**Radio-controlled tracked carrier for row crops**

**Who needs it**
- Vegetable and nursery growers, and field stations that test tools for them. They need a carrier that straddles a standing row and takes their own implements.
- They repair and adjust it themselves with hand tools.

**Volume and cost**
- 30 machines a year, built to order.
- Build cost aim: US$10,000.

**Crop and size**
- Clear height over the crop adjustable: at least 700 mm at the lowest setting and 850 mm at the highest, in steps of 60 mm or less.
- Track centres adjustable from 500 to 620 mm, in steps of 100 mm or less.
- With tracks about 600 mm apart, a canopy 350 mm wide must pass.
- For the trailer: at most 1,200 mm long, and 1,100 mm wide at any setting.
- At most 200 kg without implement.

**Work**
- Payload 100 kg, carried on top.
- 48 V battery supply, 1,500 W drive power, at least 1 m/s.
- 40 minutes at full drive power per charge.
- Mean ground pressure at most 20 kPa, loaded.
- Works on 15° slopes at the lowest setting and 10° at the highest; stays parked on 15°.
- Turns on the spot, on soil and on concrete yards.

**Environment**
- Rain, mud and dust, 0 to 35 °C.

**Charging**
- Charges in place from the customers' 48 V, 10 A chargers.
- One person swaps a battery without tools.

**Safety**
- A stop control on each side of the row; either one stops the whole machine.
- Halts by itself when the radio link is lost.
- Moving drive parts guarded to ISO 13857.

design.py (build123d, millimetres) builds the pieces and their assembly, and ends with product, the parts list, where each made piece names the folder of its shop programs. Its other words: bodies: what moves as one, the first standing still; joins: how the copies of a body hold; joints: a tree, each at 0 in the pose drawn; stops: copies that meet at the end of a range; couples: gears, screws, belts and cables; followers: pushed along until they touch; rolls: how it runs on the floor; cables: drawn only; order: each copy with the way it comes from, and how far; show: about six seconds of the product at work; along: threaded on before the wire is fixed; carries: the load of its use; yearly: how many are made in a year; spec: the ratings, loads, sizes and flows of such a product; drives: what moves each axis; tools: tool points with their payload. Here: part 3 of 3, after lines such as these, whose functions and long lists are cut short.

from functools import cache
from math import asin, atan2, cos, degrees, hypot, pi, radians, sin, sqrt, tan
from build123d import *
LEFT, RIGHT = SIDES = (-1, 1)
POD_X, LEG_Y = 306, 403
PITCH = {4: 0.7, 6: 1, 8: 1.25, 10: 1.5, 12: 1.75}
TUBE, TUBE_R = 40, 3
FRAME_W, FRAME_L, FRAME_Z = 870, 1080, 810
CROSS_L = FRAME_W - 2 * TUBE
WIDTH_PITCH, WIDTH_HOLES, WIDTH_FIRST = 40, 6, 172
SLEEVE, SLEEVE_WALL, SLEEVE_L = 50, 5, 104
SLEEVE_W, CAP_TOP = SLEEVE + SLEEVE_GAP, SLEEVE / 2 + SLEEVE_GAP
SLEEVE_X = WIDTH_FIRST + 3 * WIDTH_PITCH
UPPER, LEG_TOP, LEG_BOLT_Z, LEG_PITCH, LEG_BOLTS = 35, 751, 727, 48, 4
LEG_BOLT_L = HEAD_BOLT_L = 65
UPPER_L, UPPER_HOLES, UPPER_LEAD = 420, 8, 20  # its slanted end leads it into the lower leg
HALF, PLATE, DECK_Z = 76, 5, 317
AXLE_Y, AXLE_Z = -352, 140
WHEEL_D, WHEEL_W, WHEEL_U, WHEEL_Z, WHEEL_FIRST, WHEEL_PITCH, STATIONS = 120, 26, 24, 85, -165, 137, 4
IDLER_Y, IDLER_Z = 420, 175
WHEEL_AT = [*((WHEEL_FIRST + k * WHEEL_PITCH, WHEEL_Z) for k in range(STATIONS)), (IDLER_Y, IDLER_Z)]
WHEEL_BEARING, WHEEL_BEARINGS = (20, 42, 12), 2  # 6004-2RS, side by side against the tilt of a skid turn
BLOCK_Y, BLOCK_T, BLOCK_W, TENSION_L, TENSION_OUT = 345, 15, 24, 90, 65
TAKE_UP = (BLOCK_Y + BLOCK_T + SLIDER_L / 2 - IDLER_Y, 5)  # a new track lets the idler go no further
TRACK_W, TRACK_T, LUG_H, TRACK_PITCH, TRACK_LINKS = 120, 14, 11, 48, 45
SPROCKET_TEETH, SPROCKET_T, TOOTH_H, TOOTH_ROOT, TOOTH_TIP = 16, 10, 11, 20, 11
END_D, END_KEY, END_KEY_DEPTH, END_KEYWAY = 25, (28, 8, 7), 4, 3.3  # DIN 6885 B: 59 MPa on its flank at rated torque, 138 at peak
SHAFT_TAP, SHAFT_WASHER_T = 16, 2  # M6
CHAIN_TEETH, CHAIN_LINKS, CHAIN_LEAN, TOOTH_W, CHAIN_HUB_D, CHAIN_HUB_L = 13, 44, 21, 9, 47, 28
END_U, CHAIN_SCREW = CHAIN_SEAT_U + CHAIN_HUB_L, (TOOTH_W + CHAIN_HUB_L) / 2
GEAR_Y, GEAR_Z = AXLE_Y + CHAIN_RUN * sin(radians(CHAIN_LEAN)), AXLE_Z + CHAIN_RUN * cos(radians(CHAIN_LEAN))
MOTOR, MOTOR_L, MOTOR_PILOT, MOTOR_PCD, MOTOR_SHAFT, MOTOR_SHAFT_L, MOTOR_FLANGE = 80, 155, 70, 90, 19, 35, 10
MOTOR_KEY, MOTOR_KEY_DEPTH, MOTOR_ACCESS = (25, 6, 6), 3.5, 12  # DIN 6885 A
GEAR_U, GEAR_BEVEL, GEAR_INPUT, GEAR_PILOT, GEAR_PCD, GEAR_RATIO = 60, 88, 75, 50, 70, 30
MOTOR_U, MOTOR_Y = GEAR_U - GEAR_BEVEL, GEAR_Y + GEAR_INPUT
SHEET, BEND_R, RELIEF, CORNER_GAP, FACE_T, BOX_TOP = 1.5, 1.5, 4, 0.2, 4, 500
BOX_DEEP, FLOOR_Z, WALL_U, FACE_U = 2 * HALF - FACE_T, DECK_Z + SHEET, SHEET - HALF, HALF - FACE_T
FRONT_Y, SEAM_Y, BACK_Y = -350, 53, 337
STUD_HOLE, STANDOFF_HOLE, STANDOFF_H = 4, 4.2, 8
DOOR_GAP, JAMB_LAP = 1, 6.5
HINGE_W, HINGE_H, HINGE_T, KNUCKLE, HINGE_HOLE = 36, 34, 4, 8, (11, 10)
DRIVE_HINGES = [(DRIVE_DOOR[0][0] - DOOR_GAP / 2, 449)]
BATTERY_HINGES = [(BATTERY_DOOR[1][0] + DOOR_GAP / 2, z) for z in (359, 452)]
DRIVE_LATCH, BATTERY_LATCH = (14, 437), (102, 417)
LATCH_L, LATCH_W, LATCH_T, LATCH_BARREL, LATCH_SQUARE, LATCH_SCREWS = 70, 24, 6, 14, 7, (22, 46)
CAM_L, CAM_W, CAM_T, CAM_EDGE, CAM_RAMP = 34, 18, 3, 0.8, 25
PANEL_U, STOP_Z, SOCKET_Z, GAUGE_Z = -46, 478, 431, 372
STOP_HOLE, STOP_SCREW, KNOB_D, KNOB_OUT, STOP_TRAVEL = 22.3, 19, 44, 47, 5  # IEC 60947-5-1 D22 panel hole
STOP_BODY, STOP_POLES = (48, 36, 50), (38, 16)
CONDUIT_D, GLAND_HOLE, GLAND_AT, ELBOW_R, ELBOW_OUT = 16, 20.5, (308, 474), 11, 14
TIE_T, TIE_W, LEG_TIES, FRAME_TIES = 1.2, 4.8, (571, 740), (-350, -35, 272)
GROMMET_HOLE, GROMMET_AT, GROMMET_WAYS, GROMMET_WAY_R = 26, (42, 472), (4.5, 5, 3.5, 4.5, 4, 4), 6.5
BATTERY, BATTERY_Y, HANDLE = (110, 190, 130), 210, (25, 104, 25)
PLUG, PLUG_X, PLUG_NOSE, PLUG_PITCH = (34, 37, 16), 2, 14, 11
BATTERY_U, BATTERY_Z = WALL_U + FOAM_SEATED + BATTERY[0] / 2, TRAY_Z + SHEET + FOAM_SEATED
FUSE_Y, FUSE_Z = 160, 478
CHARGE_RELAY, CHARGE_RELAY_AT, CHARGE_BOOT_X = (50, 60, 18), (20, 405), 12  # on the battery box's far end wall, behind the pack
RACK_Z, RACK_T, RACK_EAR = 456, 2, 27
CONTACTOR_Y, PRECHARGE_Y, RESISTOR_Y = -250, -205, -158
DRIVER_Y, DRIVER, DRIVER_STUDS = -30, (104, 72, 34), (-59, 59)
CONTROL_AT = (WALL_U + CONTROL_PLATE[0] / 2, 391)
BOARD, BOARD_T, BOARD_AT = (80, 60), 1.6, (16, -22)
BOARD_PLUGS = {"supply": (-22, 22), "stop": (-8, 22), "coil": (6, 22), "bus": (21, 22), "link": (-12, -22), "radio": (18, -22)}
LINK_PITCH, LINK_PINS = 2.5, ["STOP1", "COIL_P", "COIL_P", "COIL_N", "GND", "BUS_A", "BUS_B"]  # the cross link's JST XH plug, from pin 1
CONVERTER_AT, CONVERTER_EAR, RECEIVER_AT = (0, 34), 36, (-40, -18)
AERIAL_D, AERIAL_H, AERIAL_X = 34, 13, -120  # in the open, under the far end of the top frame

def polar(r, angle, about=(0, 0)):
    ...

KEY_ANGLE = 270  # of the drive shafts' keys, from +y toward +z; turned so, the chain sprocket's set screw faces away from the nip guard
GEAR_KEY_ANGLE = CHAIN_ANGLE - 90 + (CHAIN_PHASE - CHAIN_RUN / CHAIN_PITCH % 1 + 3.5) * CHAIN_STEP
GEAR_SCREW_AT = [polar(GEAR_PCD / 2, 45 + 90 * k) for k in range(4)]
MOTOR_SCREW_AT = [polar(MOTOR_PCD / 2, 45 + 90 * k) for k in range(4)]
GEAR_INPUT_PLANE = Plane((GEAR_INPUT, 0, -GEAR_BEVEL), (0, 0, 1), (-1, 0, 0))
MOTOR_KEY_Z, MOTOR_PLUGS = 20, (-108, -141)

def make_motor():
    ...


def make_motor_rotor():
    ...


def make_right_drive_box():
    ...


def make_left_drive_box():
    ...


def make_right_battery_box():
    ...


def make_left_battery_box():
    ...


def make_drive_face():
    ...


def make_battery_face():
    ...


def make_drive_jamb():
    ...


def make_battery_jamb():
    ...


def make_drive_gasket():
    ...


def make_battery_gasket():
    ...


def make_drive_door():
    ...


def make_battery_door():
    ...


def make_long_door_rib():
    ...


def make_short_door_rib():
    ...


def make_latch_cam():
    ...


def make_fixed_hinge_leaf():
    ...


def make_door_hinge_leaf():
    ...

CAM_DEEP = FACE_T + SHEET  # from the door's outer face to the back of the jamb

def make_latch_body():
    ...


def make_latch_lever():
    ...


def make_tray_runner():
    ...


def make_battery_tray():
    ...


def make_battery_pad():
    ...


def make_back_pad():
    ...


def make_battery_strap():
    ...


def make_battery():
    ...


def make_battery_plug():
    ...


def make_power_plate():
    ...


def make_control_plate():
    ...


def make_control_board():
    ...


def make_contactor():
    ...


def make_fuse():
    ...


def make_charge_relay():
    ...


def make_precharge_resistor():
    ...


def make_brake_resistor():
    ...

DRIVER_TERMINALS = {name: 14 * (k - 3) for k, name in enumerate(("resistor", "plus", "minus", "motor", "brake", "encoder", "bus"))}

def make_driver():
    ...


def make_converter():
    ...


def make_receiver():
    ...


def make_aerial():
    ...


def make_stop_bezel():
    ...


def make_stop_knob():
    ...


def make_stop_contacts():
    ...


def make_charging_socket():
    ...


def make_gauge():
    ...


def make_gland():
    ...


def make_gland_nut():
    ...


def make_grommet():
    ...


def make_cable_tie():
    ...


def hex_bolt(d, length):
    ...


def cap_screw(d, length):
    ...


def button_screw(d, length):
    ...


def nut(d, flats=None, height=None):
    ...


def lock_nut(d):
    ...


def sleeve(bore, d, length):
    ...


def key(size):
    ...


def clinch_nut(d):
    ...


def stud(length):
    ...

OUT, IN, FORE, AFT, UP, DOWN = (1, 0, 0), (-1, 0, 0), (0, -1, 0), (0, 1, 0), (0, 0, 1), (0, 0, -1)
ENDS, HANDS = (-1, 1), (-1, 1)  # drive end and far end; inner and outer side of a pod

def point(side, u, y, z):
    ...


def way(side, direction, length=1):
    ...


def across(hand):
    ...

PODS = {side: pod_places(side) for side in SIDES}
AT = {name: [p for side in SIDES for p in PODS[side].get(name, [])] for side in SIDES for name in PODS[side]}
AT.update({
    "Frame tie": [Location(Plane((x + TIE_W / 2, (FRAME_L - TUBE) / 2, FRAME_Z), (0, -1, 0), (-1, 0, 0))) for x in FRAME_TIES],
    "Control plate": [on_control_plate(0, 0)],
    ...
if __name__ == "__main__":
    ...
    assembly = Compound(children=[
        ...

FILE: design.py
        *[p * make_motor() for p in AT["Motor"]],  # Motor
        *[p * make_motor_rotor() for p in AT["Motor rotor"]],  # Motor rotor
        *[p * key(MOTOR_KEY) for p in AT["Motor key"]],  # Motor key
        *[p * cap_screw(5, 20) for p in AT["Motor screw"]],  # Motor screw
        *[p * make_left_drive_box() for p in AT["Left drive box"]],  # Left drive box
        *[p * make_right_drive_box() for p in AT["Right drive box"]],  # Right drive box
        *[p * make_left_battery_box() for p in AT["Left battery box"]],  # Left battery box
        *[p * make_right_battery_box() for p in AT["Right battery box"]],  # Right battery box
        *[p * make_drive_face() for p in AT["Drive face"]],  # Drive face
        *[p * make_battery_face() for p in AT["Battery face"]],  # Battery face
        *[p * make_drive_jamb() for p in AT["Drive jamb"]],  # Drive jamb
        *[p * make_battery_jamb() for p in AT["Battery jamb"]],  # Battery jamb
        *[p * make_drive_gasket() for p in AT["Drive gasket"]],  # Drive gasket
        *[p * make_battery_gasket() for p in AT["Battery gasket"]],  # Battery gasket
        *[p * make_drive_door() for p in AT["Drive door"]],  # Drive door
        *[p * make_long_door_rib() for p in AT["Long door rib"]],  # Long door rib
        *[p * make_short_door_rib() for p in AT["Short door rib"]],  # Short door rib
        *[p * make_battery_door() for p in AT["Battery door"]],  # Battery door
        *[p * clinch_nut(6) for p in AT["Clinch nut"]],  # Clinch nut
        *[p * hex_bolt(6, 12) for p in AT["Box bolt"]],  # Box bolt
        *[p * make_fixed_hinge_leaf() for p in AT["Fixed hinge leaf"]],  # Fixed hinge leaf
        *[p * make_door_hinge_leaf() for p in AT["Door hinge leaf"]],  # Door hinge leaf
        *[p * button_screw(4, 10) for p in AT["Hinge screw"]],  # Hinge screw
        *[p * nut(4) for p in AT["Hinge nut"]],  # Hinge nut
        *[p * make_latch_body() for p in AT["Latch body"]],  # Latch body
        *[p * make_latch_lever() for p in AT["Latch lever"]],  # Latch lever
        *[p * button_screw(4, 6) for p in AT["Latch screw"]],  # Latch screw
        *[p * make_latch_cam() for p in AT["Latch cam"]],  # Latch cam
        *[p * sleeve(4.3, 9, 0.8) for p in AT["Cam washer"]],  # Cam washer
        *[p * button_screw(4, 8) for p in AT["Cam screw"]],  # Cam screw
        *[p * make_tray_runner() for p in AT["Tray runner"]],  # Tray runner
        *[p * make_battery_tray() for p in AT["Battery tray"]],  # Battery tray
        *[p * make_battery_pad() for p in AT["Battery pad"]],  # Battery pad
        *[p * make_back_pad() for p in AT["Back pad"]],  # Back pad
        *[p * make_battery() for p in AT["Battery"]],  # Battery
        *[p * make_battery_strap() for p in AT["Battery strap"]],  # Battery strap
        *[p * make_battery_plug() for p in AT["Battery plug"]],  # Battery plug
        *[p * stud(12) for p in AT["Box stud"]],  # Box stud
        *[p * lock_nut(4) for p in AT["Box nut"]],  # Box nut
        *[p * make_power_plate() for p in AT["Power plate"]],  # Power plate
        *[p * stud(12) for p in AT["Rack stud"]],  # Rack stud
        *[p * lock_nut(4) for p in AT["Rack nut"]],  # Rack nut
        *[p * make_contactor() for p in AT["Contactor"]],  # Contactor
        *[p * make_fuse() for p in AT["Fuse"]],  # Fuse
        *[p * make_charge_relay() for p in AT["Charge relay"]],  # Charge relay
        *[p * make_precharge_resistor() for p in AT["Precharge resistor"]],  # Precharge resistor
        *[p * make_brake_resistor() for p in AT["Brake resistor"]],  # Brake resistor
        *[p * make_driver() for p in AT["Driver"]],  # Driver
        *[p * make_stop_bezel() for p in AT["Stop bezel"]],  # Stop bezel
        *[p * make_stop_knob() for p in AT["Stop knob"]],  # Stop knob
        *[p * make_stop_contacts() for p in AT["Stop contacts"]],  # Stop contacts
        *[p * button_screw(3, 8) for p in AT["Stop screw"]],  # Stop screw
        *[p * make_charging_socket() for p in AT["Charging socket"]],  # Charging socket
        *[p * button_screw(3, 8) for p in AT["Socket screw"]],  # Socket screw
        *[p * clinch_nut(3) for p in AT["Socket nut"]],  # Socket nut
        *[p * make_gauge() for p in AT["Gauge"]],  # Gauge
        *[p * make_grommet() for p in AT["Grommet"]],  # Grommet
        *[p * make_gland() for p in AT["Gland"]],  # Gland
        *[p * make_gland_nut() for p in AT["Gland nut"]],  # Gland nut
        *[p * make_cable_tie() for p in AT["Leg tie"]],  # Leg tie
        *[p * make_cable_tie() for p in AT["Frame tie"]],  # Frame tie
        *[p * make_control_plate() for p in AT["Control plate"]],  # Control plate
        *[p * stud(12) for p in AT["Control stud"]],  # Control stud
        *[p * lock_nut(4) for p in AT["Control nut"]],  # Control nut
        *[p * sleeve(3, STANDOFF_HOLE, STANDOFF_H) for p in AT["Standoff"]],  # Standoff
        *[p * make_control_board() for p in AT["Control board"]],  # Control board
        *[p * button_screw(3, 8) for p in AT["Board screw"]],  # Board screw
        *[p * make_converter() for p in AT["Converter"]],  # Converter
        *[p * make_receiver() for p in AT["Receiver"]],  # Receiver
        *[p * make_aerial() for p in AT["Aerial"]],  # Aerial
    ])

# ---------------------------------------------------------------- the product
NAME = {LEFT: "left", RIGHT: "right"}
WHITE, BLACK, ZINC = "white paint", "blackened steel", "zinc steel"


def of(side, *pieces):
    """The names of one side's copies of these pieces."""
    return [f"{piece}-{k + 1 + (side == RIGHT) * len(PODS[LEFT].get(piece, []))}" for piece in pieces for k in range(len(PODS[side][piece]))]


def one(side, piece, k=0):
    return of(side, piece)[k]


def every(piece):
    return [f"{piece}-{k + 1}" for k in range(len(AT[piece]))]


def box_name(side, kind):
    return one(side, f"{NAME[side].capitalize()} {kind} box")


def made(material, finish, *names):
    return {name: {"folder": name.lower().replace(" ", "_"), "material": material, "finish": finish} for name in names}


def bought(name, finish, material=None, grams=None, **more):
    return {"bought": name, "finish": finish, **({"material": material} if material else {}), **({"grams": grams} if grams else {}), **more}


def thread(d, pitch, start, end, male=False):
    return {"male": male, "d": d, "pitch": pitch, "from": list(start), "to": list(end)}


GEARBOX = "right-angle planetary gearbox, 80 frame, 30:1, 150 Nm peak, IP65, long output shaft on bearings for 5 kN"
SERVO = "brushless servo motor 48 V 750 W 3000 rpm, 80 flange, IP65, with spring brake set to 1.6 Nm and 2500-line encoder"
STOP, HINGE, LATCH = "mushroom head of the emergency disconnect, 22 mm, push-pull", "cabinet hinge 36 x 34, zinc die-cast", "quarter-turn cabinet latch with lever and seal, IP65"

pieces = {
    **made("mild steel S235", WHITE, "Frame side", "Frame end", "Cross member", "Head sleeve", "Head cap", "Head gusset", "Lower leg", "Leg rail", "Foot plate", "Foot gusset",
           "Deck pad", "Guard post", "Guard plate", "Drive face", "Battery face", "Long door rib", "Short door rib", "Tray runner"),
    **made("structural steel S355", WHITE, "Upper leg", "Deck", "Inner side plate", "Outer side plate"),
    **made("structural steel S355", "black paint", "Roller frame"),
    **made("steel DC01", WHITE, "Left drive box", "Right drive box", "Left battery box", "Right battery box", "Drive jamb", "Battery jamb", "Drive door", "Battery door",
           "Battery tray", "Guard rim"),
    **made("mild steel S235", "black paint", "Cross pin", "Tension block", "Motor base", "Motor upright", "Motor gusset"),
    **made("wear steel 450 HB", "black paint", "Track sprocket"),
    **made("steel C45", ZINC, "Drive shaft", "Wheel axle", "Idler slider"),
    **made("steel C45", BLACK, "Sprocket hub"),
    **made("free-cutting steel 11SMnPb30", ZINC, "Wheel spacer", "Idler spacer"),
    **made("stainless steel 304", "stainless steel", "End washer", "Shaft washer", "Latch cam"),
    **made("galvanised steel DX51D", ZINC, "Power plate", "Control plate"),
    **made("aluminium 6061-T6", "aluminium", "Bearing housing"),
    **made("acetal (POM)", "#232323 plastic", "Wheel", "Track slide", "Nip guard", "Slot plug"),
    **made("foam", "black rubber", "Drive gasket", "Battery gasket", "Battery pad", "Back pad"),
    **made("FR4", "green plastic", "Control board"),
    # The black fasteners and hubs are zinc plated. Screws in metal that have no lock nut are set with medium threadlocker, and those through the doors in sealant.
    **{name: bought(standard, BLACK) for name, standard in {
        "Foot screw": "ISO7380 M8x20", "Leg bolt": "ISO4017 M8x65", "Leg nut": "ISO7040 M8", "Head bolt": "ISO4017 M8x65", "Head nut": "ISO7040 M8",
        "Frame bolt": "ISO4017 M12x25", "Tension bolt": "ISO4017 M10x90", "Tension nut": "ISO4032 M10", "End screw": "ISO7380 M8x16",
        "Sprocket screw": "ISO4762 M8x20", "Hub set screw": "ISO4026 M8x8", "Housing screw": "ISO7380 M6x20", "Guard screw": "ISO4762 M6x12",
        "Mount bolt": "ISO4017 M8x16", "Mount washer": "ISO7089 M8", "Gearbox screw": "ISO7380 M6x16", "Motor screw": "ISO4762 M5x20",
        "Shaft screw": "ISO7380 M6x16", "Box bolt": "ISO4017 M6x12", "Stop screw": "ISO7380 M3x8", "Chain set screw": "ISO4026 M8x8", "Slide screw": "ISO10642 M4x16",
        "Nip guard screw": "ISO4762 M6x40", "Slot plug screw": "ISO10642 M4x16"}.items()},
    **{name: bought(standard, ZINC) for name, standard in {
        "Hinge screw": "ISO7380 M4x10", "Hinge nut": "ISO4032 M4", "Latch screw": "ISO7380 M4x6", "Cam washer": "ISO7089 M4", "Cam screw": "ISO7380 M4x8",
        "Clinch nut": "CLINCH M6", "Box nut": "ISO10511 M4", "Rack stud": "STUD M4x12", "Rack nut": "ISO10511 M4", "Control stud": "STUD M4x12",
        "Control nut": "ISO10511 M4", "Standoff": "STANDOFF M3x8", "Board screw": "ISO7380 M3x8", "Socket screw": "ISO7380 M3x8", "Socket nut": "CLINCH M3"}.items()},
    "Box stud": bought("STUD M4x12", WHITE),
    "Nip guard washer": bought("large washer ISO 7093 6.4 x 18 x 1.6", ZINC, "mild steel S235", 2.8),  # its screw is tightened to 2 Nm
    "Wheel bearing inner": bought("BEARING 6004", "steel"),
    "Wheel bearing outer": bought("BEARING 6004", "black rubber"),
    "Axle bearing inner": bought("BEARING 6205", "steel"),
    "Axle bearing outer": bought("BEARING 6205", "steel"),
    "Circlip": bought("circlip DIN 472 42 x 1.75", BLACK, "spring steel", 6, flexible=True),
    "Housing circlip": bought("circlip DIN 472 52 x 2", BLACK, "spring steel", 8, flexible=True),
    "Shaft circlip": bought("circlip DIN 471 25 x 1.2", BLACK, "spring steel", 2, flexible=True),
    "Hub key": bought("parallel key DIN 6885 A 8 x 7 x 40", "steel", "steel C45", 17),
    "Shaft key": bought("parallel key DIN 6885 B 8 x 7 x 28", "steel", "steel C45", 12),
    "Motor key": bought("parallel key DIN 6885 A 6 x 6 x 25", "steel", "steel C45", 7),
    "Track": bought(f"endless rubber track {TRACK_W} x {TRACK_PITCH} x {TRACK_LINKS} with steel cords", "black rubber", "rubber NR", 6500),
    "Chain": bought(f"sealed O-ring roller chain 530, 36 kN, {CHAIN_LINKS} links with connecting link", BLACK, "steel C45", 850),
    "Chain sprocket": bought(f"chain sprocket 10A-1, {CHAIN_TEETH} teeth, hardened, bore 25 H7 with keyway and M8 hole", BLACK, "steel C45", 370,
                             threads=[thread(8, 1.25, (CHAIN_HUB_D / 2, 0, CHAIN_SCREW), (END_D / 2 + END_KEYWAY, 0, CHAIN_SCREW))]),
    "Gearbox": bought(GEARBOX, "aluminium", "aluminium 6061-T6", 3600, threads=[thread(6, 1, (x, y, 0), (x, y, -14)) for x, y in GEAR_SCREW_AT]
                      + [thread(5, 0.8, *[GEAR_INPUT_PLANE.from_local_coords((x, y, z)) for z in (0, 14)]) for x, y in MOTOR_SCREW_AT]),
    "Gearbox output": bought(GEARBOX, "steel", "alloy steel 42CrMo4", 610, threads=[thread(6, 1, (0, 0, END_U - GEAR_U), (0, 0, END_U - GEAR_U - SHAFT_TAP))]),
    "Gearbox input": bought(GEARBOX, "steel", "alloy steel 42CrMo4", 250),
    "Motor": bought(SERVO, "black paint", "aluminium 6061-T6", 3100),
    "Motor rotor": bought(SERVO, "steel", "steel C45", 340),
    "Fixed hinge leaf": bought(HINGE, "black paint", "zinc", 18),
    "Door hinge leaf": bought(HINGE, "black paint", "zinc", 16),
    "Latch body": bought(LATCH, "chrome", "zinc", 55, threads=[thread(4, 0.7, (x, 0, 0), (x, 0, LATCH_T - 0.8)) for x in LATCH_SCREWS]),
    "Latch lever": bought(LATCH, "chrome", "zinc", 20, threads=[thread(4, 0.7, (0, 0, 0.2 - CAM_DEEP - CAM_T), (0, 0, 2))]),
    "Battery": bought("lithium battery pack 48 V 15 Ah, 60 A peak, 15 A charge, with common-port protection board, thermistor, handle and socket", "#2456a8 plastic", "ABS", 5500),
    "Battery plug": bought("battery plug 60 V 50 A, two poles, keyed and touch-proof, with squeeze catches", "grey plastic", "PC", 45),
    "Battery strap": bought("webbing strap 25 x 700 with cam buckle, 2.5 kN", "black plastic", "fabric", 60),
    "Contactor": bought("sealed DC contactor 48 V 100 A with auxiliary contact, coil 12 V 2 W", "black plastic", "PA6-GF30", 300),
    "Fuse": bought("MIDI fuse 58 V 40 A in its covered holder", "black plastic", "PA6-GF30", 45),
    "Charge relay": bought("charge cut-off relay 60 V 15 A, settable voltage, latched until the charger is unplugged", "black plastic", "ABS", 70),
    "Precharge resistor": bought("precharge resistor 47 ohm 50 W, aluminium clad, sealed", "aluminium", "aluminium 6061-T6", 35),
    "Brake resistor": bought("brake resistor 10 ohm 100 W, 500 W for 5 s, aluminium clad, sealed", "aluminium", "aluminium 6061-T6", 120),
    "Driver": bought("servo driver 48 V 20 A, 60 A peak, IP65, RS-485, with brake chopper and 24 V brake output", "dark grey paint", "aluminium 6061-T6", 420),
    "Converter": bought("DC-DC converter 48 V to 12 V 3 A, fused", "aluminium", "aluminium 6061-T6", 90),
    "Receiver": bought("radio receiver 2.4 GHz, 10 channels, 5 V, PPM output, with failsafe", "black plastic", "ABS", 15),
    "Aerial": bought("puck aerial 2.4 GHz for mounting on metal, IP67, adhesive, with coaxial lead", "black plastic", "ABS", 20),
    "Stop bezel": bought(STOP, "black plastic", "PA6-GF30", 12, threads=[thread(22, 1.5, (0, 0, -SHEET), (0, 0, -12), True)]),
    "Stop knob": bought(STOP, "#e0232a plastic", "PC", 25),
    "Stop contacts": bought("emergency disconnect switch 80 V 125 A, sealed, with normally closed auxiliary contact 24 V 6 A", "black plastic", "PA6-GF30", 180,
                            threads=[thread(22, 1.5, (0, 0, -SHEET), (0, 0, -13))] + [thread(3, 0.5, (s * STOP_SCREW, 0, -SHEET), (s * STOP_SCREW, 0, -10)) for s in SIDES]),
    "Charging socket": bought("charging socket 60 V 10 A with flap and lead, fused 10 A", "black plastic", "PA6", 18),
    "Gauge": bought("battery gauge display 48 V, snap-in, with fused lead", "black plastic", "ABS", 20),
    "Grommet": bought("blind rubber grommet for a 26 hole, to be pierced", "black rubber", "rubber EPDM", 5),
    "Gland": bought("elbow conduit gland M20 x 1.5", "black plastic", "PA6", 10, threads=[thread(20, 1.5, (0, 0, 0), (0, 0, -9), True)]),
    "Gland nut": bought("gland lock nut M20 x 1.5", "black plastic", "PA6", 2, threads=[thread(20, 1.5, (0, 0, 0), (0, 0, 5))]),
    "Leg tie": bought("releasable cable tie 4.8 x 250", "black plastic", "PA6", 2, flexible=True),
    "Frame tie": bought("releasable cable tie 4.8 x 250", "black plastic", "PA6", 2, flexible=True),
}

bodies, joins, joints, couples, followers, stops, drives = {"left pod": []}, [], [], [], [], [], []
DOORS = [("drive", DRIVE_HINGES, DRIVE_LATCH, slice(0, 1), -1), ("battery", BATTERY_HINGES, BATTERY_LATCH, slice(1, 3), 1)]  # last: the hinged end
WHEEL_NAMES = [f"{hand} {station}" for station in [*(f"road wheel {k + 1}" for k in range(STATIONS)), "idler"] for hand in ("inner", "outer")]


def join(kind, these, those):
    """Each of these to its partner in those, or all of them to one."""
    joins.extend([a, b, kind] for a, b in zip(these, those if isinstance(those, list) else [those] * len(these)))


def joint(name, kind, on, copies, at, axis, moves=None, **more):
    bodies[moves or name] = copies
    joints.append({"name": name, "type": kind, "on": on, "moves": moves or name, "at": at, "axis": list(axis), **more})


def locking_bolts(side, kind, on, length):
    """Through bolts that lock a setting, each screwed out of its nut. Gives the joint values that free the setting."""
    drawn = {}
    for k, place in enumerate(PODS[side][f"{kind} bolt"]):
        name, turns = f"{NAME[side]} {kind.lower()} bolt {k + 1}", length / PITCH[8] * 360
        joint(name, "screw", on, [one(side, f"{kind} bolt", k)], list(place.position), [round(v) for v in place.z_axis.direction], pitch=PITCH[8], range=[0, turns], comes_out=True)
        drawn[name] = turns
    return drawn


def bearings(side, race, wheel):
    return of(side, f"Wheel bearing {race}")[WHEEL_BEARINGS * wheel:WHEEL_BEARINGS * (wheel + 1)]


def door_screws(side, piece, hinges):
    return of(side, piece)[2 * hinges.start:2 * hinges.stop]


# The joints run from the left pod over the frame to the right one. Height and width hold only where the holes meet, by their through bolts;
# while these are out, the frame is propped or the pod lifted, and both legs of a side are slid together. Nothing abuts at the narrowest width.
HEIGHT_RANGE, WIDTH_RANGE = [0, (UPPER_HOLES - LEG_BOLTS) * LEG_PITCH], [-2 * WIDTH_PITCH, CROSS_L / 2 - SLEEVE_X - SLEEVE_L / 2]
heads = {s: of(s, "Head sleeve", "Head cap", "Upper leg", "Head gusset", "Head nut") for s in SIDES}
joint("left height", "slide", "left pod", heads[LEFT], point(LEFT, 0, -LEG_Y, LEG_TOP), UP, "left heads", range=HEIGHT_RANGE, comes_out=True,
      holds_by=[one(LEFT, "Leg bolt"), one(LEFT, "Upper leg")])
joint("left width", "slide", "left heads", [c for piece in ("Frame side", "Frame end", "Cross member", "Frame tie", "Aerial") for c in every(piece)],
      point(LEFT, 0, -LEG_Y, FRAME_Z), OUT, "top frame", range=WIDTH_RANGE)
joint("right width", "slide", "top frame", heads[RIGHT], point(RIGHT, 0, -LEG_Y, FRAME_Z), OUT, "right heads", range=WIDTH_RANGE)
joint("right height", "slide", "right heads", [], point(RIGHT, 0, -LEG_Y, LEG_TOP), DOWN, "right pod", range=HEIGHT_RANGE, comes_out=True,
      holds_by=[one(RIGHT, "Leg bolt"), one(RIGHT, "Upper leg")])
left_height, left_width, right_width, right_height = joints
left_height["after"] = locking_bolts(LEFT, "Leg", "left pod", LEG_BOLT_L)
left_width["after"] = locking_bolts(LEFT, "Head", "left heads", HEAD_BOLT_L)
right_width["after"] = locking_bolts(RIGHT, "Head", "right heads", HEAD_BOLT_L)
right_height["after"] = {**locking_bolts(RIGHT, "Leg", "right pod", LEG_BOLT_L), **left_height["after"], "left height": HEIGHT_RANGE[1]}
stops += [{"joint": f"{NAME[s]} width", "at": WIDTH_RANGE[1], "between": [one(s, "Head sleeve"), one(s, "Frame side")]} for s in SIDES]
UNLOCKED = {name: value for setting in joints[:4] for name, value in setting["after"].items() if name != "left height"}

for s in SIDES:
    n, pod = NAME[s], f"{NAME[s]} pod"
    # MIG welds, stitched on sheet
    join("weld", every("Frame end") + every("Cross member"), one(s, "Frame side"))
    join("weld", of(s, "Head cap", "Upper leg", "Head gusset", "Head gusset"), of(s, "Head sleeve", "Head sleeve", "Head sleeve", "Upper leg"))
    join("weld", of(s, "Lower leg"), of(s, "Foot plate"))
    join("weld", of(s, "Lower leg"), one(s, "Leg rail"))
    for k in range(4):
        join("weld", [one(s, "Lower leg", k // 2), one(s, "Foot plate", k // 2)], one(s, "Foot gusset", k))
    join("weld", of(s, "Inner side plate", "Outer side plate", "Deck pad"), one(s, "Deck"))
    join("weld", of(s, "Guard post"), one(s, "Outer side plate"))
    join("weld", of(s, "Cross pin", "Tension block"), one(s, "Roller frame"))
    join("weld", of(s, "Motor upright", "Motor gusset"), one(s, "Motor base"))
    join("weld", of(s, "Motor gusset"), one(s, "Motor upright"))
    join("weld", of(s, "Guard rim", "Drive jamb", "Battery jamb"), of(s, "Guard plate", "Drive face", "Battery face"))
    join("weld", of(s, "Drive face"), box_name(s, "drive"))
    join("weld", of(s, "Battery face", "Tray runner"), box_name(s, "battery"))
    join("weld", of(s, "Tray runner"), one(s, "Battery tray"))
    join("weld", of(s, "Long door rib", "Short door rib"), one(s, "Drive door"))
    join("weld", of(s, "Short door rib"), one(s, "Long door rib"))
    join("press", of(s, "Clinch nut")[:4] + of(s, "Box stud")[:4] + of(s, "Socket nut"), box_name(s, "drive"))
    join("press", of(s, "Clinch nut")[4:] + of(s, "Box stud")[4:], box_name(s, "battery"))
    join("press", of(s, "Rack stud"), one(s, "Power plate"))
    join("press", of(s, "Wheel bearing outer"), [wheel for wheel in of(s, "Wheel") for _ in range(WHEEL_BEARINGS)])
    join("press", of(s, "Axle bearing outer"), of(s, "Bearing housing"))
    join("press", of(s, "Axle bearing inner"), one(s, "Drive shaft"))
    join("glue", of(s, "Drive gasket", "Battery gasket", "Battery pad", "Back pad"), [*of(s, "Drive jamb", "Battery jamb", "Battery tray"), box_name(s, "battery")])
    join("glue", of(s, "Charge relay"), box_name(s, "battery"))  # foam tape
    join("snap", of(s, "Gauge", "Battery plug"), [box_name(s, "drive"), one(s, "Battery")])
    for held in of(s, "Battery", "Battery tray"):
        join("tie", of(s, "Battery strap"), held)
    join("tie", of(s, "Leg tie"), one(s, "Lower leg", 1))

    ends, track = list(zip(of(s, "End washer", "Shaft washer"), of(s, "End screw", "Shaft screw"))), one(s, "Track")
    keyed = list(zip(of(s, "Chain sprocket"), of(s, "Shaft key"), of(s, "Chain set screw")))
    joint(f"{n} drive", "hinge", pod, [*of(s, "Drive shaft", "Sprocket hub", "Track sprocket", "Sprocket screw", "Hub key", "Hub set screw", "Axle bearing inner", "Shaft circlip"),
          *keyed[0], *ends[10], *ends[11]], point(s, 0, AXLE_Y, AXLE_Z), (-1, 0, 0))
    joint(f"{n} gearbox", "hinge", pod, [one(s, "Gearbox output"), *keyed[1], *ends[12]], point(s, GEAR_U, GEAR_Y, GEAR_Z), (-1, 0, 0))
    joint(f"{n} rotor", "hinge", pod, of(s, "Motor rotor", "Gearbox input", "Motor key"), point(s, MOTOR_U, MOTOR_Y, GEAR_Z), (0, s, 0))
    couples += [{"follows": f"{n} gearbox", "drive": f"{n} drive", "between": of(s, "Chain sprocket")[::-1], "belt": one(s, "Chain")},
                {"follows": f"{n} rotor", "drive": f"{n} gearbox", "ratio": GEAR_RATIO, "between": of(s, "Gearbox input", "Gearbox output"), "unit": True}]
    # 2.39 Nm x 30 x 0.9 x 0.97 at 100 rpm, 1.28 m/s; the driver's limit of 41 A keeps the peak within the gearbox's.
    # The brakes give 55 Nm an axle: 0.35 g with full payload, which tips at 0.5 g (0.43 g raised), and they hold it on 20 degrees.
    drives.append({"joint": f"{n} drive", "by": of(s, "Motor", "Motor rotor"), "rated": 62, "peak": 145, "speed": 600, "brake": True})

    # The lock nut is slackened first; the track pulls the idler onto the bolt, and is taut as drawn
    joint(f"{n} tension bolt", "screw", pod, of(s, "Tension bolt"), point(s, 0, BLOCK_Y, IDLER_Z), AFT, pitch=PITCH[10], range=[t * 360 / PITCH[10] for t in (-TENSION_OUT, TAKE_UP[1])], comes_out=True)
    joint(f"{n} take-up", "slide", pod, [*of(s, "Idler slider", "Idler spacer"), one(s, "Wheel axle", 4), *bearings(s, "inner", 8), *bearings(s, "inner", 9), *ends[8], *ends[9]],
          point(s, 0, IDLER_Y, IDLER_Z), AFT, range=list(TAKE_UP))
    stops.append({"joint": f"{n} take-up", "at": TAKE_UP[0], "between": of(s, "Idler slider", "Tension block")})
    followers.append({"joint": f"{n} take-up", "between": of(s, "Idler slider", "Tension bolt"), "toward": -1})
    for k, wheel in enumerate(WHEEL_NAMES):
        joint(f"{n} {wheel}", "hinge", f"{n} take-up" if "idler" in wheel else pod, [one(s, "Wheel", k), *bearings(s, "outer", k), one(s, "Circlip", k)],
              point(s, HANDS[k % 2] * (WHEEL_U + WHEEL_W / 2), *WHEEL_AT[k // 2]), (-1, 0, 0))
        couples.append({"follows": f"{n} {wheel}", "drive": f"{n} drive", "between": [one(s, "Wheel", k), one(s, "Track sprocket")], "belt": track})

    for k, (kind, hinges, latch, leaves, end) in enumerate(DOORS):
        door_copies = [one(s, f"{kind.capitalize()} door"), one(s, "Latch body", k), *of(s, "Latch screw")[2 * k:2 * k + 2], *of(s, "Door hinge leaf")[leaves],
                       *door_screws(s, "Hinge screw", leaves), *door_screws(s, "Hinge nut", leaves), *of(s, "Long door rib", "Short door rib") * (kind == "drive")]
        joint(f"{n} {kind} door", "hinge", pod, door_copies, point(s, HALF + HINGE_T, *hinges[0]), (0, 0, s * end), range=[0, 100],
              after={f"{n} {kind} latch": 90}, holds_by="hand")
        joint(f"{n} {kind} latch", "hinge", f"{n} {kind} door", [one(s, piece, k) for piece in ("Latch lever", "Latch cam", "Cam washer", "Cam screw")],
              point(s, HALF, *latch), (end, 0, 0), range=[0, 90], holds_by=[one(s, "Latch body", k), one(s, "Latch lever", k)])
    joint(f"{n} stop", "slide", pod, of(s, "Stop knob"), point(s, PANEL_U, FRONT_Y, STOP_Z), AFT, range=[0, STOP_TRAVEL], holds_by=of(s, "Stop bezel", "Stop knob"))
    taken = {copy for copies in bodies.values() for copy in copies}
    bodies[pod] += [copy for copy in of(s, *PODS[s]) if copy not in taken]

join("tie", every("Frame tie"), one(RIGHT, "Frame end"))
join("press", every("Control stud")[:2], box_name(LEFT, "battery"))
join("press", every("Control stud")[2:] + every("Standoff"), "Control plate-1")
join("glue", ["Receiver-1", "Aerial-1"], ["Control plate-1", one(RIGHT, "Frame end")])  # foam tape


def step(side, copies, direction=None, travel=0):
    return {"put": copies, **({"from": way(side, direction), "travel": travel} if direction else {})}


def led(side, copies, *moves):
    return {"put": copies, "path": [way(side, move) for move in moves]}


def group(name, *steps):
    return {"group": name, "steps": list(steps)}


def from_both_sides(side, copies, travel):
    """The first half goes on from the pod's inner side, the second from its outer."""
    return [step(side, copies[:len(copies) // 2], IN, travel), step(side, copies[len(copies) // 2:], OUT, travel)]


def weldments(s):
    n, control_studs = NAME[s], every("Control stud")[:2] * (s == LEFT)
    return [
        group(f"{n} housing", step(s, of(s, "Deck")), step(s, of(s, "Deck pad"), DOWN, 30), step(s, of(s, "Inner side plate"), IN, 30), step(s, of(s, "Outer side plate"), OUT, 30),
              step(s, of(s, "Guard post"), OUT, 30)),
        group(f"{n} roller frame", step(s, of(s, "Roller frame")), step(s, of(s, "Cross pin"), OUT, 100), step(s, of(s, "Tension block"), OUT, 30)),
        group(f"{n} bracket", step(s, of(s, "Motor base")), step(s, of(s, "Motor upright"), UP, 30), step(s, of(s, "Motor gusset"), UP, 100)),
        group(f"{n} guard", step(s, of(s, "Guard plate")), step(s, of(s, "Guard rim"), IN, 30)),
        group(f"{n} leg frame", step(s, of(s, "Leg rail")), step(s, of(s, "Lower leg"), OUT, 60), step(s, of(s, "Foot plate"), DOWN, 30),
              step(s, of(s, "Foot gusset")[0::2], IN, 80), step(s, of(s, "Foot gusset")[1::2], OUT, 80)),
        *[group(f"{n} head {k + 1}", step(s, [one(s, "Head sleeve", k)]), step(s, [one(s, "Head cap", k)], UP, 60), step(s, [one(s, "Upper leg", k)], DOWN, 30),
                step(s, [one(s, "Head gusset", k)], IN, 60)) for k in range(2)],
        group(f"{n} drive face", step(s, of(s, "Drive face")), step(s, of(s, "Drive jamb"), IN, 20)),
        group(f"{n} battery face", step(s, of(s, "Battery face")), step(s, of(s, "Battery jamb"), IN, 20)),
        group(f"{n} drive box", step(s, [box_name(s, "drive")]), led(s, of(s, "Clinch nut")[:4], (0, 0, 10), (160, 0, 0)), step(s, of(s, "Box stud")[:4], IN, 20),
              led(s, of(s, "Socket nut"), (0, 10, 0), (160, 0, 0)), step(s, [f"@{n} drive face"], OUT, 20)),
        group(f"{n} battery tray", step(s, of(s, "Battery tray")), step(s, of(s, "Tray runner"), DOWN, 20)),
        group(f"{n} battery box", step(s, [box_name(s, "battery")]), led(s, of(s, "Clinch nut")[4:], (0, 0, 10), (160, 0, 0)), step(s, of(s, "Box stud")[4:] + control_studs, IN, 20),
              led(s, [f"@{n} battery tray"], (0, 0, 10), (160, 0, 0)), step(s, [f"@{n} battery face"], OUT, 20)),
        group(f"{n} drive door plate", step(s, of(s, "Drive door")), step(s, of(s, "Long door rib"), IN, 20), step(s, of(s, "Short door rib"), IN, 20)),
    ]


def running_gear(s):
    n, wheels, housings = NAME[s], [f"@{NAME[s]} {wheel}" for wheel in WHEEL_NAMES], [f"@{NAME[s]} axle bearing {k + 1}" for k in range(2)]
    spacers, washers, screws = of(s, "Wheel spacer", "Idler spacer"), of(s, "End washer"), of(s, "End screw")
    return [
        *[group(wheels[k][1:], step(s, [one(s, "Wheel", k)]), *[step(s, list(rings), across(HANDS[k % 2]), 35) for rings in zip(bearings(s, "outer", k), bearings(s, "inner", k))],
                step(s, [one(s, "Circlip", k)], across(HANDS[k % 2]), 15)) for k in range(10)],
        *[group(housings[k][1:], step(s, [one(s, "Bearing housing", k)]), step(s, [one(s, "Axle bearing outer", k), one(s, "Axle bearing inner", k)], across(-HANDS[k]), 25),
                step(s, [one(s, "Housing circlip", k)], across(-HANDS[k]), 15)) for k in range(2)],
        group(f"{n} drive axle", step(s, of(s, "Drive shaft")), step(s, of(s, "Hub key"), DOWN, 20), step(s, of(s, "Sprocket hub"), OUT, 145),
              step(s, of(s, "Track sprocket"), OUT, 125), step(s, of(s, "Sprocket screw"), OUT, 130), step(s, of(s, "Hub set screw"), DOWN, 120), *from_both_sides(s, housings, 70),
              *from_both_sides(s, of(s, "Shaft circlip"), 55)),
        group(f"{n} running gear", step(s, [f"@{n} roller frame"]), step(s, of(s, "Track slide"), UP, 20), step(s, of(s, "Slide screw"), UP, 30), led(s, of(s, "Tension nut"), (0, -5, 0), (40, 0, 0)),
              led(s, of(s, "Tension bolt"), (0, -TENSION_OUT, 0), (40, 0, 0)), step(s, of(s, "Idler slider"), AFT, 80), step(s, of(s, "Wheel axle"), OUT, 120),
              *[move for copies in (spacers, wheels, washers, screws) for move in from_both_sides(s, copies[0::2] + copies[1::2], 80)],
              step(s, [f"@{n} drive axle"], FORE, 50),
              {"put": of(s, "Track"), "in_place": "wound"}),  # the endless track is levered over the wheels with the idler drawn back
    ]


def door_group(s, k):
    kind, _, _, leaves, _ = DOORS[k]
    leaf = [f"@{NAME[s]} drive door plate"] if kind == "drive" else of(s, "Battery door")
    return group(f"{NAME[s]} {kind} door", step(s, leaf), step(s, [one(s, "Latch body", k), one(s, "Latch lever", k)], OUT, 20),
                 step(s, of(s, "Latch screw")[2 * k:2 * k + 2], IN, 20), *[step(s, [one(s, piece, k)], IN, 20) for piece in ("Latch cam", "Cam washer", "Cam screw")],
                 *[step(s, list(pair), OUT, 20) for pair in zip(of(s, "Fixed hinge leaf")[leaves], of(s, "Door hinge leaf")[leaves])],
                 step(s, door_screws(s, "Hinge screw", leaves), OUT, 20), step(s, door_screws(s, "Hinge nut", leaves), IN, 20))


def hang_door(s, k):
    """The door is hooked in at its latch and swung home."""
    kind, _, latch, _, end = DOORS[k]
    pivot = point(s, HALF - CAM_DEEP, latch[0] - end * (32 - JAMB_LAP), latch[1])
    return {**led(s, [f"@{NAME[s]} {kind} door"], (1.5, 11 * end, 0), (60, 0, 0)), "turn": {"at": pivot, "axis": [0, 0, -s * end], "angle": 10}}

def pod_group(s):
    n, out = NAME[s], (200, 0, 0)
    control = [group("control panel", step(s, ["Control plate-1"]), step(s, every("Control stud")[2:] + every("Standoff"), FORE, 20), step(s, ["Control board-1", "Converter-1", "Receiver-1"], AFT, 60),
                     step(s, every("Board screw") + every("Control nut")[2:], AFT, 60))] * (s == LEFT)
    fit_control = [led(s, ["@control panel"], (12, 0, 0), (0, 0, 25), (0, 25, 0), out), step(s, every("Control nut")[:2], OUT, 200)] * (s == LEFT)
    return [
        *control, door_group(s, 0), door_group(s, 1),
        group(f"{n} gearbox", step(s, [f"@{n} bracket"]), led(s, of(s, "Gearbox", "Gearbox output", "Gearbox input"), (-60, 0, 0), (0, 0, 120)), step(s, of(s, "Gearbox screw"), OUT, 60)),
        group(f"{n} motor", step(s, of(s, "Motor", "Motor rotor")), step(s, of(s, "Motor key"), UP, 50)),
        group(f"{n} power panel", step(s, of(s, "Power plate")), step(s, of(s, "Rack stud"), IN, 20), step(s, of(s, "Contactor", "Precharge resistor", "Brake resistor"), OUT, 20), step(s, of(s, "Rack nut"), OUT, 70)),
        group(f"{n} pod", step(s, [f"@{n} housing"]), step(s, [f"@{n} drive box"], UP, 30), step(s, of(s, "Box bolt")[:4], DOWN, 240),
              led(s, [f"@{n} gearbox"], (0, 117, 0), (0, 0, 25), (0, 72, 0), out), step(s, of(s, "Mount washer"), DOWN, 240), step(s, of(s, "Mount bolt"), DOWN, 240),
              led(s, [f"@{n} motor"], (0, 38, 0), (0, 0, 15), (0, 30, 0), out), step(s, of(s, "Motor screw"), AFT, 260),
              step(s, [f"@{n} battery box"], UP, 200), step(s, of(s, "Box bolt")[4:], DOWN, 240), *fit_control, led(s, of(s, "Grommet"), (0, -25, 0), (0, 0, -20), out),
              led(s, of(s, "Stop contacts"), (50, 0, 0), (0, 90, 0), (0, 0, -25), out), step(s, of(s, "Stop screw"), FORE, 120), step(s, of(s, "Stop bezel", "Stop knob"), FORE, 120),
              step(s, of(s, "Charging socket", "Gauge"), FORE, 120), step(s, of(s, "Socket screw"), FORE, 120),
              led(s, [f"@{n} power panel"], (12, 0, 0), (0, 138, 0), (0, 0, -2), (90, 0, 0), (0, 0, -40), out), step(s, of(s, "Box nut")[:2], OUT, 200),
              led(s, of(s, "Driver"), (12, 0, 0), (0, 0, -2), (89, 0, 0), (0, 0, -40), out), led(s, of(s, "Fuse"), (20, 0, 0), (0, 0, -20), out), step(s, of(s, "Box nut")[2:], OUT, 200),
              step(s, of(s, "Gland"), IN, 30), led(s, of(s, "Gland nut"), (20, 0, 0), (0, -30, -30), out),
              led(s, of(s, "Charge relay"), (0, -28, 0), out),
              led(s, of(s, "Back pad"), (10, 0, 0), (0, 0, 10), out), led(s, of(s, "Battery pad"), (0, 0, 30), out), led(s, of(s, "Battery"), (0, 0, 1), out),
              {"put": of(s, "Battery strap"), "in_place": "tied"}, step(s, of(s, "Battery plug"), OUT, 120), step(s, of(s, "Drive gasket", "Battery gasket"), OUT, 30),
              hang_door(s, 0), hang_door(s, 1), step(s, of(s, "Hinge screw")[6:], OUT, 30),
              led(s, [f"@{n} running gear"], (0, -75, 0), (0, 0, -220)), *from_both_sides(s, of(s, "Frame bolt"), 60), *from_both_sides(s, of(s, "Housing screw"), 70),
              step(s, [one(s, "Shaft washer")], IN, 20), step(s, [one(s, "Shaft screw")], IN, 30), step(s, of(s, "Shaft key"), OUT, 40),
              step(s, of(s, "Slot plug"), OUT, 60), step(s, of(s, "Slot plug screw"), OUT, 60),
              step(s, of(s, "Nip guard", "Chain sprocket"), OUT, 60),  # the sprockets lie in the forks, and all three go on together
              step(s, of(s, "Nip guard washer"), OUT, 20), step(s, of(s, "Nip guard screw"), OUT, 60),
              step(s, of(s, "Shaft washer")[1:], OUT, 20), step(s, of(s, "Shaft screw")[1:], OUT, 30),
              *[led(s, [one(s, "Chain set screw", k)], (0, *polar(20, angle)), (40, 0, 0)) for k, angle in enumerate((KEY_ANGLE, GEAR_KEY_ANGLE))],
              {"put": of(s, "Chain"), "in_place": "opened"}, step(s, [f"@{n} guard"], OUT, 40), step(s, of(s, "Guard screw"), OUT, 70),
              step(s, [f"@{n} leg frame"], OUT, 200), *[led(s, of(s, "Foot screw")[4 * k:4 * k + 4], (0, 0, 30), (0, 120 * end, 0)) for k, end in enumerate(ENDS)]),
    ]


order = [
    *[g for s in SIDES for g in weldments(s)],
    # The heads go on coated, and stand covered at mid-span while the frame is welded and coated; then they are slid out, and mid-span is coated.
    group("top frame", step(RIGHT, every("Cross member")), *[step(s, [f"@{NAME[s]} head {k + 1}"], OUT, 160) for s in SIDES for k in range(2)],
          *[step(s, of(s, "Frame side"), OUT, 30) for s in SIDES], step(RIGHT, every("Frame end"), UP, 60)),
    *[g for s in SIDES for g in running_gear(s) + pod_group(s)],
    step(LEFT, ["@left pod"]), step(RIGHT, ["@right pod"], OUT, 100), step(RIGHT, ["@top frame"], UP, UPPER_L),
    *[move for k, end in enumerate(ENDS) for move in (step(RIGHT, [b for s in SIDES for b in of(s, "Leg bolt")[4 * k:4 * k + 4]], (0, end, 0), 80),
                                                       step(RIGHT, [b for s in SIDES for b in of(s, "Leg nut")[4 * k:4 * k + 4]], (0, -end, 0), 40))],
    *[led(RIGHT, [c for s in SIDES for c in of(s, piece)[3 * k:3 * k + 3]], (0, out * end, 0), (0, 0, 50))
      for k, end in enumerate(ENDS) for piece, out in (("Head bolt", HEAD_BOLT_L + 0.5), ("Head nut", -15))],
    step(RIGHT, ["Aerial-1"], DOWN, 30),
    {"put": every("Leg tie") + every("Frame tie"), "in_place": "tied"},
]


def cable(d, colour, start, leaves, between, end, arrives):
    """From start to end through the points between; each is (body, point)."""
    run = [start, *between, end]
    ways = [leaves, *[list((Vector(b[1]) - Vector(m[1])).normalized() + (Vector(m[1]) - Vector(a[1])).normalized()) for a, m, b in zip(run, run[1:], run[2:])], arrives]
    return {"d": d, "finish": f"{colour} rubber", "through": [[body, at, list(Vector(to).normalized())] for (body, at), to in zip(run, ways)]}


def wire(side, d, colour, start, *between, to):
    """Within a pod; start and to are terminals: (u, y, z, the way that the wire leaves them)."""
    on = [(f"{NAME[side]} pod", point(side, *p[:3])) for p in (start, *between, to)]
    return cable(d, colour, on[0], way(side, start[3]), on[1:-1], on[-1], way(side, to[3], -1))


def pair(side, colour, start, *between, to):
    """Two cores side by side, one to each of the terminals in to."""
    return [wire(side, 1.8, colour, *[(u + shift, y, z + shift, *rest) for u, y, z, *rest in (start, *between)], to=end) for shift, end in zip((-0.8, 0.8), to)]


def through_grommet(k, aside=0):
    """One of six ways from the battery box into the drive box."""
    u, z = polar(GROMMET_WAY_R, 60 * k, GROMMET_AT)
    return [(u + aside, SEAM_Y + y, z - aside) for y in (6, 0, -6)]


def control_terminal(x, y, z):
    return CONTROL_AT[0] + x, SEAM_Y + SHEET + z, CONTROL_AT[1] + y, AFT


def board_plug(name, along=0):
    x, y = BOARD_PLUGS[name]
    return control_terminal(BOARD_AT[0] + x + along, BOARD_AT[1] + y, STANDOFF_H + BOARD_T)


def link_pin(number):
    return board_plug("link", (number - (len(LINK_PINS) + 1) / 2) * LINK_PITCH)


GLAND_MOUTH = (WALL_U + 2, *GLAND_AT, OUT)
OVER_PACK = [(-52, 305, 476), (-32, 284, 485), (-24, 230, 490), (-20, 165, 490)]
RECEIVER_TERMINAL = control_terminal(RECEIVER_AT[0], RECEIVER_AT[1] + 10, SHEET + 18)


def to_link(aside):
    return *OVER_PACK, (-18 + aside, 120, 482), (-16 + aside, 104, 448), (-13 + aside, 103, 385), (-11 + aside, 88, 352)


def pod_wiring(s):
    rack, plug_z = WALL_U + RACK_T, BATTERY_Z + BATTERY[2] + PLUG[2] / 2
    plus, minus, charge = [(BATTERY_U + PLUG_X + PLUG[0], BATTERY_Y + k * PLUG_PITCH, plug_z, OUT) for k in (-1, 0, 1)]
    driver = {name: (WALL_U + DRIVER[2] + 8, DRIVER_Y + y, RACK_Z, OUT) for name, y in DRIVER_TERMINALS.items()}
    fuse_in, fuse_out = [(WALL_U + 26, FUSE_Y + y, FUSE_Z, OUT) for y in (13, -13)]
    relay_in, relay_out = [(CHARGE_RELAY_AT[0] + k * CHARGE_BOOT_X, BACK_Y - SHEET - CHARGE_RELAY[2] / 2, CHARGE_RELAY_AT[1] + CHARGE_RELAY[1] / 2 + 4, UP) for k in (-1, 1)]
    knob_in, knob_out = [(PANEL_U + STOP_BODY[0] / 2 + 8, FRONT_Y + y, STOP_Z, OUT) for y in STOP_POLES]
    stop = [(PANEL_U + u, FRONT_Y + STOP_BODY[2] + 4, STOP_Z, AFT) for u in (-8, 8)]
    main_in, main_out = [(rack + 58, CONTACTOR_Y + y, RACK_Z, OUT) for y in (-10, 10)]
    coil, brake = [[(rack + 54, CONTACTOR_Y + y, RACK_Z + k * z, OUT) for k in (-1, 1)] for y, z in ((0, 13), (11, 11))]
    precharge = [(rack + 21, PRECHARGE_Y, RACK_Z + z, OUT) for z in (-13, 13)]
    resistor = [(rack + 28, RESISTOR_Y + y, RACK_Z, OUT) for y in (-15, 15)]
    gauge_minus, gauge_plus = [(PANEL_U + u, FRONT_Y + 18, GAUGE_Z, AFT) for u in (-3, 3)]
    motor, encoder = [(MOTOR_U + MOTOR / 2 + 12, MOTOR_Y - z, GEAR_Z, OUT) for z in MOTOR_PLUGS]
    wires = [
        wire(s, 4.5, "red", plus, (35, 194, 473), (40, 183, 474), (35, 172, 475), (22, 167, 476), (-20, 172, 478), to=fuse_in),
        wire(s, 4.5, "red", fuse_out, (-15, 142, 477), (28, 116, 475), (46, 84, 472), *through_grommet(0), (46, -60, 478), (40, -200, 482), (30, -280, 481), (14, -306, 479), to=knob_in),
        wire(s, 4.5, "red", knob_out, (10, -332, 476), (28, -316, 469), (30, -286, 461), (12, -264, 457), to=main_in),
        wire(s, 4.5, "red", main_out, (6, -236, 455), (22, -212, 451), (24, -120, 448), (14, -78, 452), (-8, -60, 455), to=driver["plus"]),
        wire(s, 4.5, "black", minus, (42, 204, 473), (52, 180, 473), (40, 105, 472), *through_grommet(3), (30, 0, 470), (12, -34, 462), (-10, -43, 457), to=driver["minus"]),
        wire(s, 5, "black", charge, (38, 227, 473), (44, 242, 473), (42, 300, 474), (36, 319, 467), to=relay_out),
        # This one runs high under the roof, clear of the pack when it is swapped
        wire(s, 5, "black", relay_in, (9, 316, 481), (13, 291, 491), (34, 250, 491), (50, 205, 491), (54, 160, 487), (52, 110, 479), *through_grommet(1), (54, -60, 486), (52, -230, 470), (10, -285, 440), (-34, -302, 432),
             to=(PANEL_U, FRONT_Y + 22, SOCKET_Z, AFT)),
        wire(s, 1.8, "red", main_in, (-2, -256, 448), (0, -232, 440), (-14, -210, 441), (-34, -205, 443), to=precharge[0]),
        wire(s, 1.8, "red", main_out, (-4, -236, 461), (-3, -220, 467), (-16, -208, 469), (-34, -205, 469), to=precharge[1]),
        *pair(s, "white", driver["resistor"], (-20, -77, 458), (-12, -100, 462), (-12, -130, 462), (-22, -152, 459), to=resistor),
        *pair(s, "brown", driver["brake"], (-14, -22, 462), (4, -60, 470), (12, -190, 468), (4, -230, 460), to=brake),
        wire(s, 8, "orange", driver["motor"], (8, -33, 453), (46, -52, 434), (59, -68, 406), (49, -78, 379), to=motor),
        wire(s, 5, "green", driver["encoder"], (4, -5, 451), (44, -24, 422), (50, -43, 386), to=encoder),
        wire(s, 1.8, "red", knob_out, (2, -334, 469), (0, -329, 440), (-28, -322, 402), (-42, -323, 379), to=gauge_plus),
        wire(s, 1.8, "black", driver["minus"], (-10, -56, 440), (7, -160, 422), (-3, -290, 420), (-33, -319, 404), (-48, -323, 379), to=gauge_minus),
    ]
    to_bus, to_stop, to_coil = [(32, 28, 474), (2, 14, 461)], [(36, -60, 484), (28, -200, 490), (-10, -262, 489), (-40, -278, 482)], [(44, -60, 468), (34, -190, 478), (12, -244, 464)]
    if s == RIGHT:
        from_gland = [*OVER_PACK, (14, 116, 483), (36, 80, 474)]
        return wires + [
            wire(s, 3.5, "grey", GLAND_MOUTH, *from_gland, *through_grommet(2), *to_bus, to=driver["bus"]),
            *pair(s, "yellow", GLAND_MOUTH, *from_gland, *through_grommet(4), *to_stop, to=stop),
            *pair(s, "blue", GLAND_MOUTH, *from_gland, *through_grommet(5), *to_coil, to=coil)]
    converter_out, converter_in = [control_terminal(CONVERTER_AT[0] + x, CONVERTER_AT[1], SHEET + 24) for x in (-18, 18)]
    return wires + [
        wire(s, 1.8, "red", converter_in, (8, 95, 429), (28, 98, 447), (44, 80, 463), *through_grommet(5, 0.8), (48, -60, 464), (42, -260, 466), (34, -316, 470), (12, -333, 477), to=knob_out),
        wire(s, 1.8, "black", minus, (40, 204, 471), (48, 180, 470), (40, 116, 470), (24, 101, 450), (7, 96, 429), to=converter_in),
        wire(s, 3.5, "red", converter_out, (-31, 95, 420), (-27, 100, 406), (-22, 90, 393), to=board_plug("supply")),
        wire(s, 3.5, "grey", board_plug("bus"), (24, 88, 397), (31, 102, 426), (37, 97, 460), (39, 78, 476), *through_grommet(2), *to_bus, to=driver["bus"]),
        *pair(s, "yellow", board_plug("stop"), (-2, 86, 396), (18, 100, 422), (34, 92, 454), (38, 75, 465), *through_grommet(4), *to_stop, to=stop),
        *pair(s, "blue", board_plug("coil"), (11, 86, 396), (28, 96, 422), (42, 90, 454), (45, 75, 465), *through_grommet(5), *to_coil, to=coil),
        *[wire(s, 1.5, colour, *[(u + along, *rest) for u, *rest in (RECEIVER_TERMINAL, (-48, 92, 378), (-16, 98, 362), (14, 87, 350))], to=board_plug("radio", along))
          for colour, along in (("black", -2.5), ("red", 0), ("white", 2.5))],
        *pair(s, "yellow", GLAND_MOUTH, *to_link(-5), to=[link_pin(1), link_pin(2)]),
        *pair(s, "blue", GLAND_MOUTH, *to_link(0), to=[link_pin(3), link_pin(4)]),
        wire(s, 3.5, "grey", GLAND_MOUTH, *to_link(5), to=link_pin(6)),  # its three cores take pins 5 to 7
    ]


def run_on(body, s, *run):
    return [(f"{NAME[s]} {body}", point(s, *p)) for p in run]


def conduit_up(s):
    """From the battery box's elbow up the far leg, and back from under its head."""
    beside = -TUBE / 2 - CONDUIT_D / 2 - 1
    return run_on("pod", s, ELBOW_END, (-90, 335, 474), (-85, 355, 479), (-75, 372, 489), (-62, 385, 502), (-48, 395, 518), (-37, 401, 537), (-31, LEG_Y, 557),
              *[(beside, LEG_Y, z) for z in (578, 600, 682, 704, 726)], (beside, LEG_Y + 4, 748), (beside + 3, LEG_Y + 20, 764))


# Corrugated nylon conduit for tight fixed bends. It is 1.8 m long: tied straight along the cross member, it also reaches the highest and widest setting.
CONDUIT_Y, ELBOW_END = FRAME_L / 2 - TUBE - CONDUIT_D / 2 - 2, (-HALF - ELBOW_OUT, GLAND_AT[0] + ELBOW_R, GLAND_AT[1])
left_run = [*conduit_up(LEFT), *run_on("heads", LEFT, (-10, 436, 772), (12, 440, 772), (34, 438, 769), (56, 439, 770), (73, 450, 779), (78, 467, 793), (67, 483, 805)),
            *[("top frame", [x, CONDUIT_Y, FRAME_Z]) for x in (FRAME_TIES[0] - 2, FRAME_TIES[0] + 20, AERIAL_X - 100)]]
right_run = [*conduit_up(RIGHT), *run_on("heads", RIGHT, (-9, 436, 771), (13, 439, 772), (33, 448, 778), (43, 463, 790), (37, 480, 803), (18, 489, 809)),
             *[("top frame", [x, CONDUIT_Y, FRAME_Z]) for x in (FRAME_TIES[2] + 30, FRAME_TIES[2], FRAME_TIES[1])]]
conduit = cable(CONDUIT_D, "black", left_run[0], AFT, left_run[1:] + right_run[:0:-1], right_run[0], FORE)
in_elbow = [(-HALF - ELBOW_OUT + ELBOW_R * (1 - sin(a)), GLAND_AT[0] + ELBOW_R * (1 - cos(a)), GLAND_AT[1]) for a in (0, pi / 4)]
aerial_y, aerial_z = (FRAME_L - TUBE) / 2, FRAME_Z - TUBE / 2 - AERIAL_H / 2
coax = cable(2.5, "black", *run_on("pod", LEFT, control_terminal(RECEIVER_AT[0], RECEIVER_AT[1] + 17, SHEET + 14)[:3]), AFT,
             [*run_on("pod", LEFT, (-52, 92, 398), (-44, 104, 440), (-30, 118, 482), *OVER_PACK[::-1], GLAND_MOUTH[:3], *in_elbow), *left_run,
              *[("top frame", [AERIAL_X + x, y, z]) for x, y, z in ((-75, CONDUIT_Y, 803), (-58, CONDUIT_Y + 5, 787), (-38, aerial_y - 5, aerial_z))]],
             ("top frame", [AERIAL_X - AERIAL_D / 2, aerial_y, aerial_z]), (1, 0, 0))

# Rails
#   48 V, each pod: battery (15 Ah, 60 A peak) - plug - 40 A fuse - stop knob's disconnect - contactor - driver, and back; 6 mm2; 18 A rated, 41 A peak.
#         The precharge resistor bridges the contactor. The gauge, with 1 A in its lead, is fed behind the knob, which so switches the whole pod off.
#         The charging socket, with 10 A at the pack's end of its lead, goes over the charge relay to the pack's plug; the relay opens at 90%, so the pack takes back what the motor gives downhill.
#   12 V, 3 A, left battery box: converter, fed behind the knob - control board - both knobs' auxiliary contacts - both contactor coils (0.35 A) - the board's coil switch.
#   5 V, 0.1 A: the control board's regulator - its controller, its RS-485 port and the receiver.
# Loads
#   Motor and brake: the pod's driver, by the orange cable (three phases, 2.5 mm2, and the brake pair). Encoder: the driver, by the green cable.
#   The brake's current is looped through the contactor's auxiliary contact by the brown pair. Brake resistor: the driver's chopper, above 56 V, by the white pair.
#   Drivers: RS-485 from the control board, by the grey cables. Stop knobs: yellow pairs. Contactor coils: blue pairs.
#   The conduit carries the right pod's grey, yellow and blue cables and the aerial's lead; its ties are opened for a change of height.
#   The drive box is open at its shaft and vent slots: all that is in it is sealed, with booted terminals. Pack, fuse and control gear are in the closed battery boxes.
#   No two leads at the control board have the same plug: supply JST VH 2, stop XH 2, coil Micro-Fit 2, driver XH 3, cross link XH 7, receiver PH 3.
#   Cross link: pins 1 and 2 the right knob (yellow), 3 and 4 the right contactor's coil (blue), 5 to 7 ground, A and B of the right driver (grey).
# Stopping
#   The controller ramps at 0.2 g, also to a halt when the radio is lost, and then drops the contactors.
#   Either knob, or a broken cross link, drops both contactors at once; these open the brakes' circuit, and the spring brakes close.
#   With full payload it works on slopes of 15 degrees, or 10 when raised.
cables = [conduit, coax, *pod_wiring(LEFT), *pod_wiring(RIGHT)]

PAYLOAD_KG = 100
LAP = TRACK_PITCH * SPROCKET_TEETH
show = [
    {"move": {"roll": LAP}, "seconds": 2},
    {"move": UNLOCKED, "seconds": 0.5},
    {"move": {"left height": 2 * LEG_PITCH, "right height": 2 * LEG_PITCH}, "seconds": 0.8},
    {"move": {"left width": WIDTH_PITCH, "right width": WIDTH_PITCH}, "seconds": 0.6},
    {"move": dict.fromkeys(UNLOCKED, 0), "seconds": 0.5},
    {"move": {"roll": 0}, "seconds": 2},
]

product = {
    "name": "High-clearance tracked straddle chassis",
    "yearly": 30,
    "pieces": pieces,
    "bodies": bodies,
    "joins": joins,
    "joints": joints,
    "stops": stops,
    "couples": couples,
    "followers": followers,
    "drives": drives,
    # It rolls on its tracks, in which the sprockets run
    "rolls": {"along": [0, 1, 0], "wheels": [[f"{NAME[s]} drive", one(s, "Track sprocket")] for s in SIDES]},
    # The payload is the user's implement of 100 kg, bolted across both cross members; each bears half of it, at the middle of its top face.
    "tools": [{"on": one(s, "Cross member"), "at": [0, s * LEG_Y, FRAME_Z + TUBE / 2], "payload_kg": PAYLOAD_KG / 2} for s in SIDES],
    "carries": [{"on": every("Cross member"), "newtons": 1000}],
    "cables": cables,
    "order": order,
    "show": show,
    "spec": {"size": [FRAME_W, FRAME_L, FRAME_Z + CAP_TOP], "grams": 150000, "volts": 48, "watts": 1500,
             "loads": [{"joint": drive["joint"], "newton_metres": drive["peak"]} for drive in drives]},
}
